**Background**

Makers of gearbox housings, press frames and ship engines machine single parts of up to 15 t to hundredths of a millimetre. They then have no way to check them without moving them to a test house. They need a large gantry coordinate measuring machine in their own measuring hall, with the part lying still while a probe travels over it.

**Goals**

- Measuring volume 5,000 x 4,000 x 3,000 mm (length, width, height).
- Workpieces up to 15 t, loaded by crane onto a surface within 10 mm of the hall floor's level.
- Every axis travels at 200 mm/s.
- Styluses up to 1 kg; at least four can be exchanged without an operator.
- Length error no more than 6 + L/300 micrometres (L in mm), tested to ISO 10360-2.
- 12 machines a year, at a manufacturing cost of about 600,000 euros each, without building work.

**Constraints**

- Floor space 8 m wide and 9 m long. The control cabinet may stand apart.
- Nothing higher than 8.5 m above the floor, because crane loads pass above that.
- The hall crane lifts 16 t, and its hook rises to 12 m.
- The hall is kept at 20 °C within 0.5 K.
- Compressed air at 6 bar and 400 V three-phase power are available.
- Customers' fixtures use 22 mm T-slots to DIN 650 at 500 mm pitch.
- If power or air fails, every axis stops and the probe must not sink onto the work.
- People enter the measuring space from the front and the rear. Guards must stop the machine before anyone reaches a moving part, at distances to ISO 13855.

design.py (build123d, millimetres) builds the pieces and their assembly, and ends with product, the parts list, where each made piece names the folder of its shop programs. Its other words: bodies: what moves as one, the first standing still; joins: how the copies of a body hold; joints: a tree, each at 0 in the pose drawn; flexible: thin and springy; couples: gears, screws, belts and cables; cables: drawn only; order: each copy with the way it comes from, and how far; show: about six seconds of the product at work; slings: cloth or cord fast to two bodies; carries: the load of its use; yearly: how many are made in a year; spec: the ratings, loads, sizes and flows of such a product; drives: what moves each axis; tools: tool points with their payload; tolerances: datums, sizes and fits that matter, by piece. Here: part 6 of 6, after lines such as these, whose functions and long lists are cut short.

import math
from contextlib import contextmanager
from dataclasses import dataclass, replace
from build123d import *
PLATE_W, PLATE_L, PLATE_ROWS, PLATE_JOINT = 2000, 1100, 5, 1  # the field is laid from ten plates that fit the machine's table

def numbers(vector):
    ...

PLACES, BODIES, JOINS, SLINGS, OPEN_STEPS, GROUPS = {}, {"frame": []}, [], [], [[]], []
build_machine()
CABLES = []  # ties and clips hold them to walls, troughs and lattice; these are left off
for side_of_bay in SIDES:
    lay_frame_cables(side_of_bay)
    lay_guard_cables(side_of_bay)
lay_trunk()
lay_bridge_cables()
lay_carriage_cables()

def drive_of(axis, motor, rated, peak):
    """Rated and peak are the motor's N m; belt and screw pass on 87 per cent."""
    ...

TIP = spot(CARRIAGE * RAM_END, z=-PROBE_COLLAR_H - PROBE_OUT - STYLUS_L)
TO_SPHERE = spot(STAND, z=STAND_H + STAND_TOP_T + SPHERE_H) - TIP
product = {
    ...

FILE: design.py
    "drives": [
        drive_of("X", "X left", 2 * 3.2, 2 * 6.4),  # the peak is what the belts bear; the two motors, one a side, are rated together under the left one's name
        drive_of("Y", "Y", 1.75, 5.25),
        drive_of("Z", "Z", 3.2, 9.5)],  # the cylinder carries the ram's weight, but the motor alone could
    "tools": [{"on": "Stylus-1", "at": numbers(TIP), "payload_kg": 1}],
    "slings": SLINGS,

    # The cabinet, with its main switch and a breaker for each rail, stands outside the bay and is left out: all lines end at the two connector panels.
    # 400 V three-phase from four servo amplifiers: X and Z motors 2.8 A each (5.6 and 8.5 peak), Y 1.6 A (4.8 peak); orange hybrid cables, 4 x 1.5 mm2.
    # The same cables carry each motor's earth, brake (24 V, 0.5 A, from its amplifier's brake output) and encoder (screened pair).
    # Granite insulates, so a 6 mm2 earth lead runs from the panels to both X drives, the X trough, the bridge and the carriage.
    # 24 V, 2 A from the cabinet's supply: green bus cable to the fused sensor boards in the panels, on the bridge and on the carriage, and on to the probe head.
    # Each board makes 5 V, 0.25 A for two read heads and 3.3 V for its counter, and sends scale and temperature readings on the RS-485 bus.
    # The controller's latch pair freezes all four counters and the probe at one instant. Each scale finds its zero on its reference marks after 80 of travel.
    # Guards touch no board. Stop buttons and pendant (two channels with test pulses), its enabling switch, each curtain (24 V, 0.15 A and both outputs)
    # and the pressure switch go by yellow leads, terminals and guard socket to the cabinet's safety controller, ISO 13849 category 3, and are never bridged.
    # It stops the drives, cuts their power, sets the brakes, and drops the bus cable's core to the valve (24 V, 0.04 A) that keeps the ram's brake open.
    # Limit switches hold the boards' relays in: one loop bars travel toward minus and the other toward plus, so an axis backs off a limit without a key.
    # The probe's collision contacts open both loops; the pendant then frees it at creep speed. The beacon hangs on the carriage's board.
    # Air, 6 bar, 190 litres a minute for the pads and 165 more while the ram rises: service unit, receiver, both chains, manifolds, a hose to
    # each pad and to the brake's valve, and a regulator for the counterbalance. At least 5.5 bar reach the lifting pads, and 5.1 the carriage.
    "cables": CABLES,
    "order": OPEN_STEPS[0],
    "show": [
        {"move": {"X": -2600, "Y": 1200, "Z": -600}, "seconds": 1.6},
        {"move": {"Z": -2700}, "seconds": 0.9},
        {"move": {"Z": -1500}, "seconds": 0.6},
        {"move": {"X": TO_SPHERE.Y, "Y": TO_SPHERE.X}, "seconds": 1.3},
        {"move": {"Z": TO_SPHERE.Z + 0.1}, "seconds": 0.7},
        {"move": {"Z": -1200}, "seconds": 0.5},
        {"move": {"X": 0, "Y": 0, "Z": 0}, "seconds": 1.4}],
    "carries": [{"on": [f"Floor plate-{k + 1}" for k in range(2 * PLATE_ROWS)], "newtons": 150_000}],
    "spec": {"grams": 129_000_000, "loads": [{"in": "Cylinder liner-1", "bar": 6}]},
}
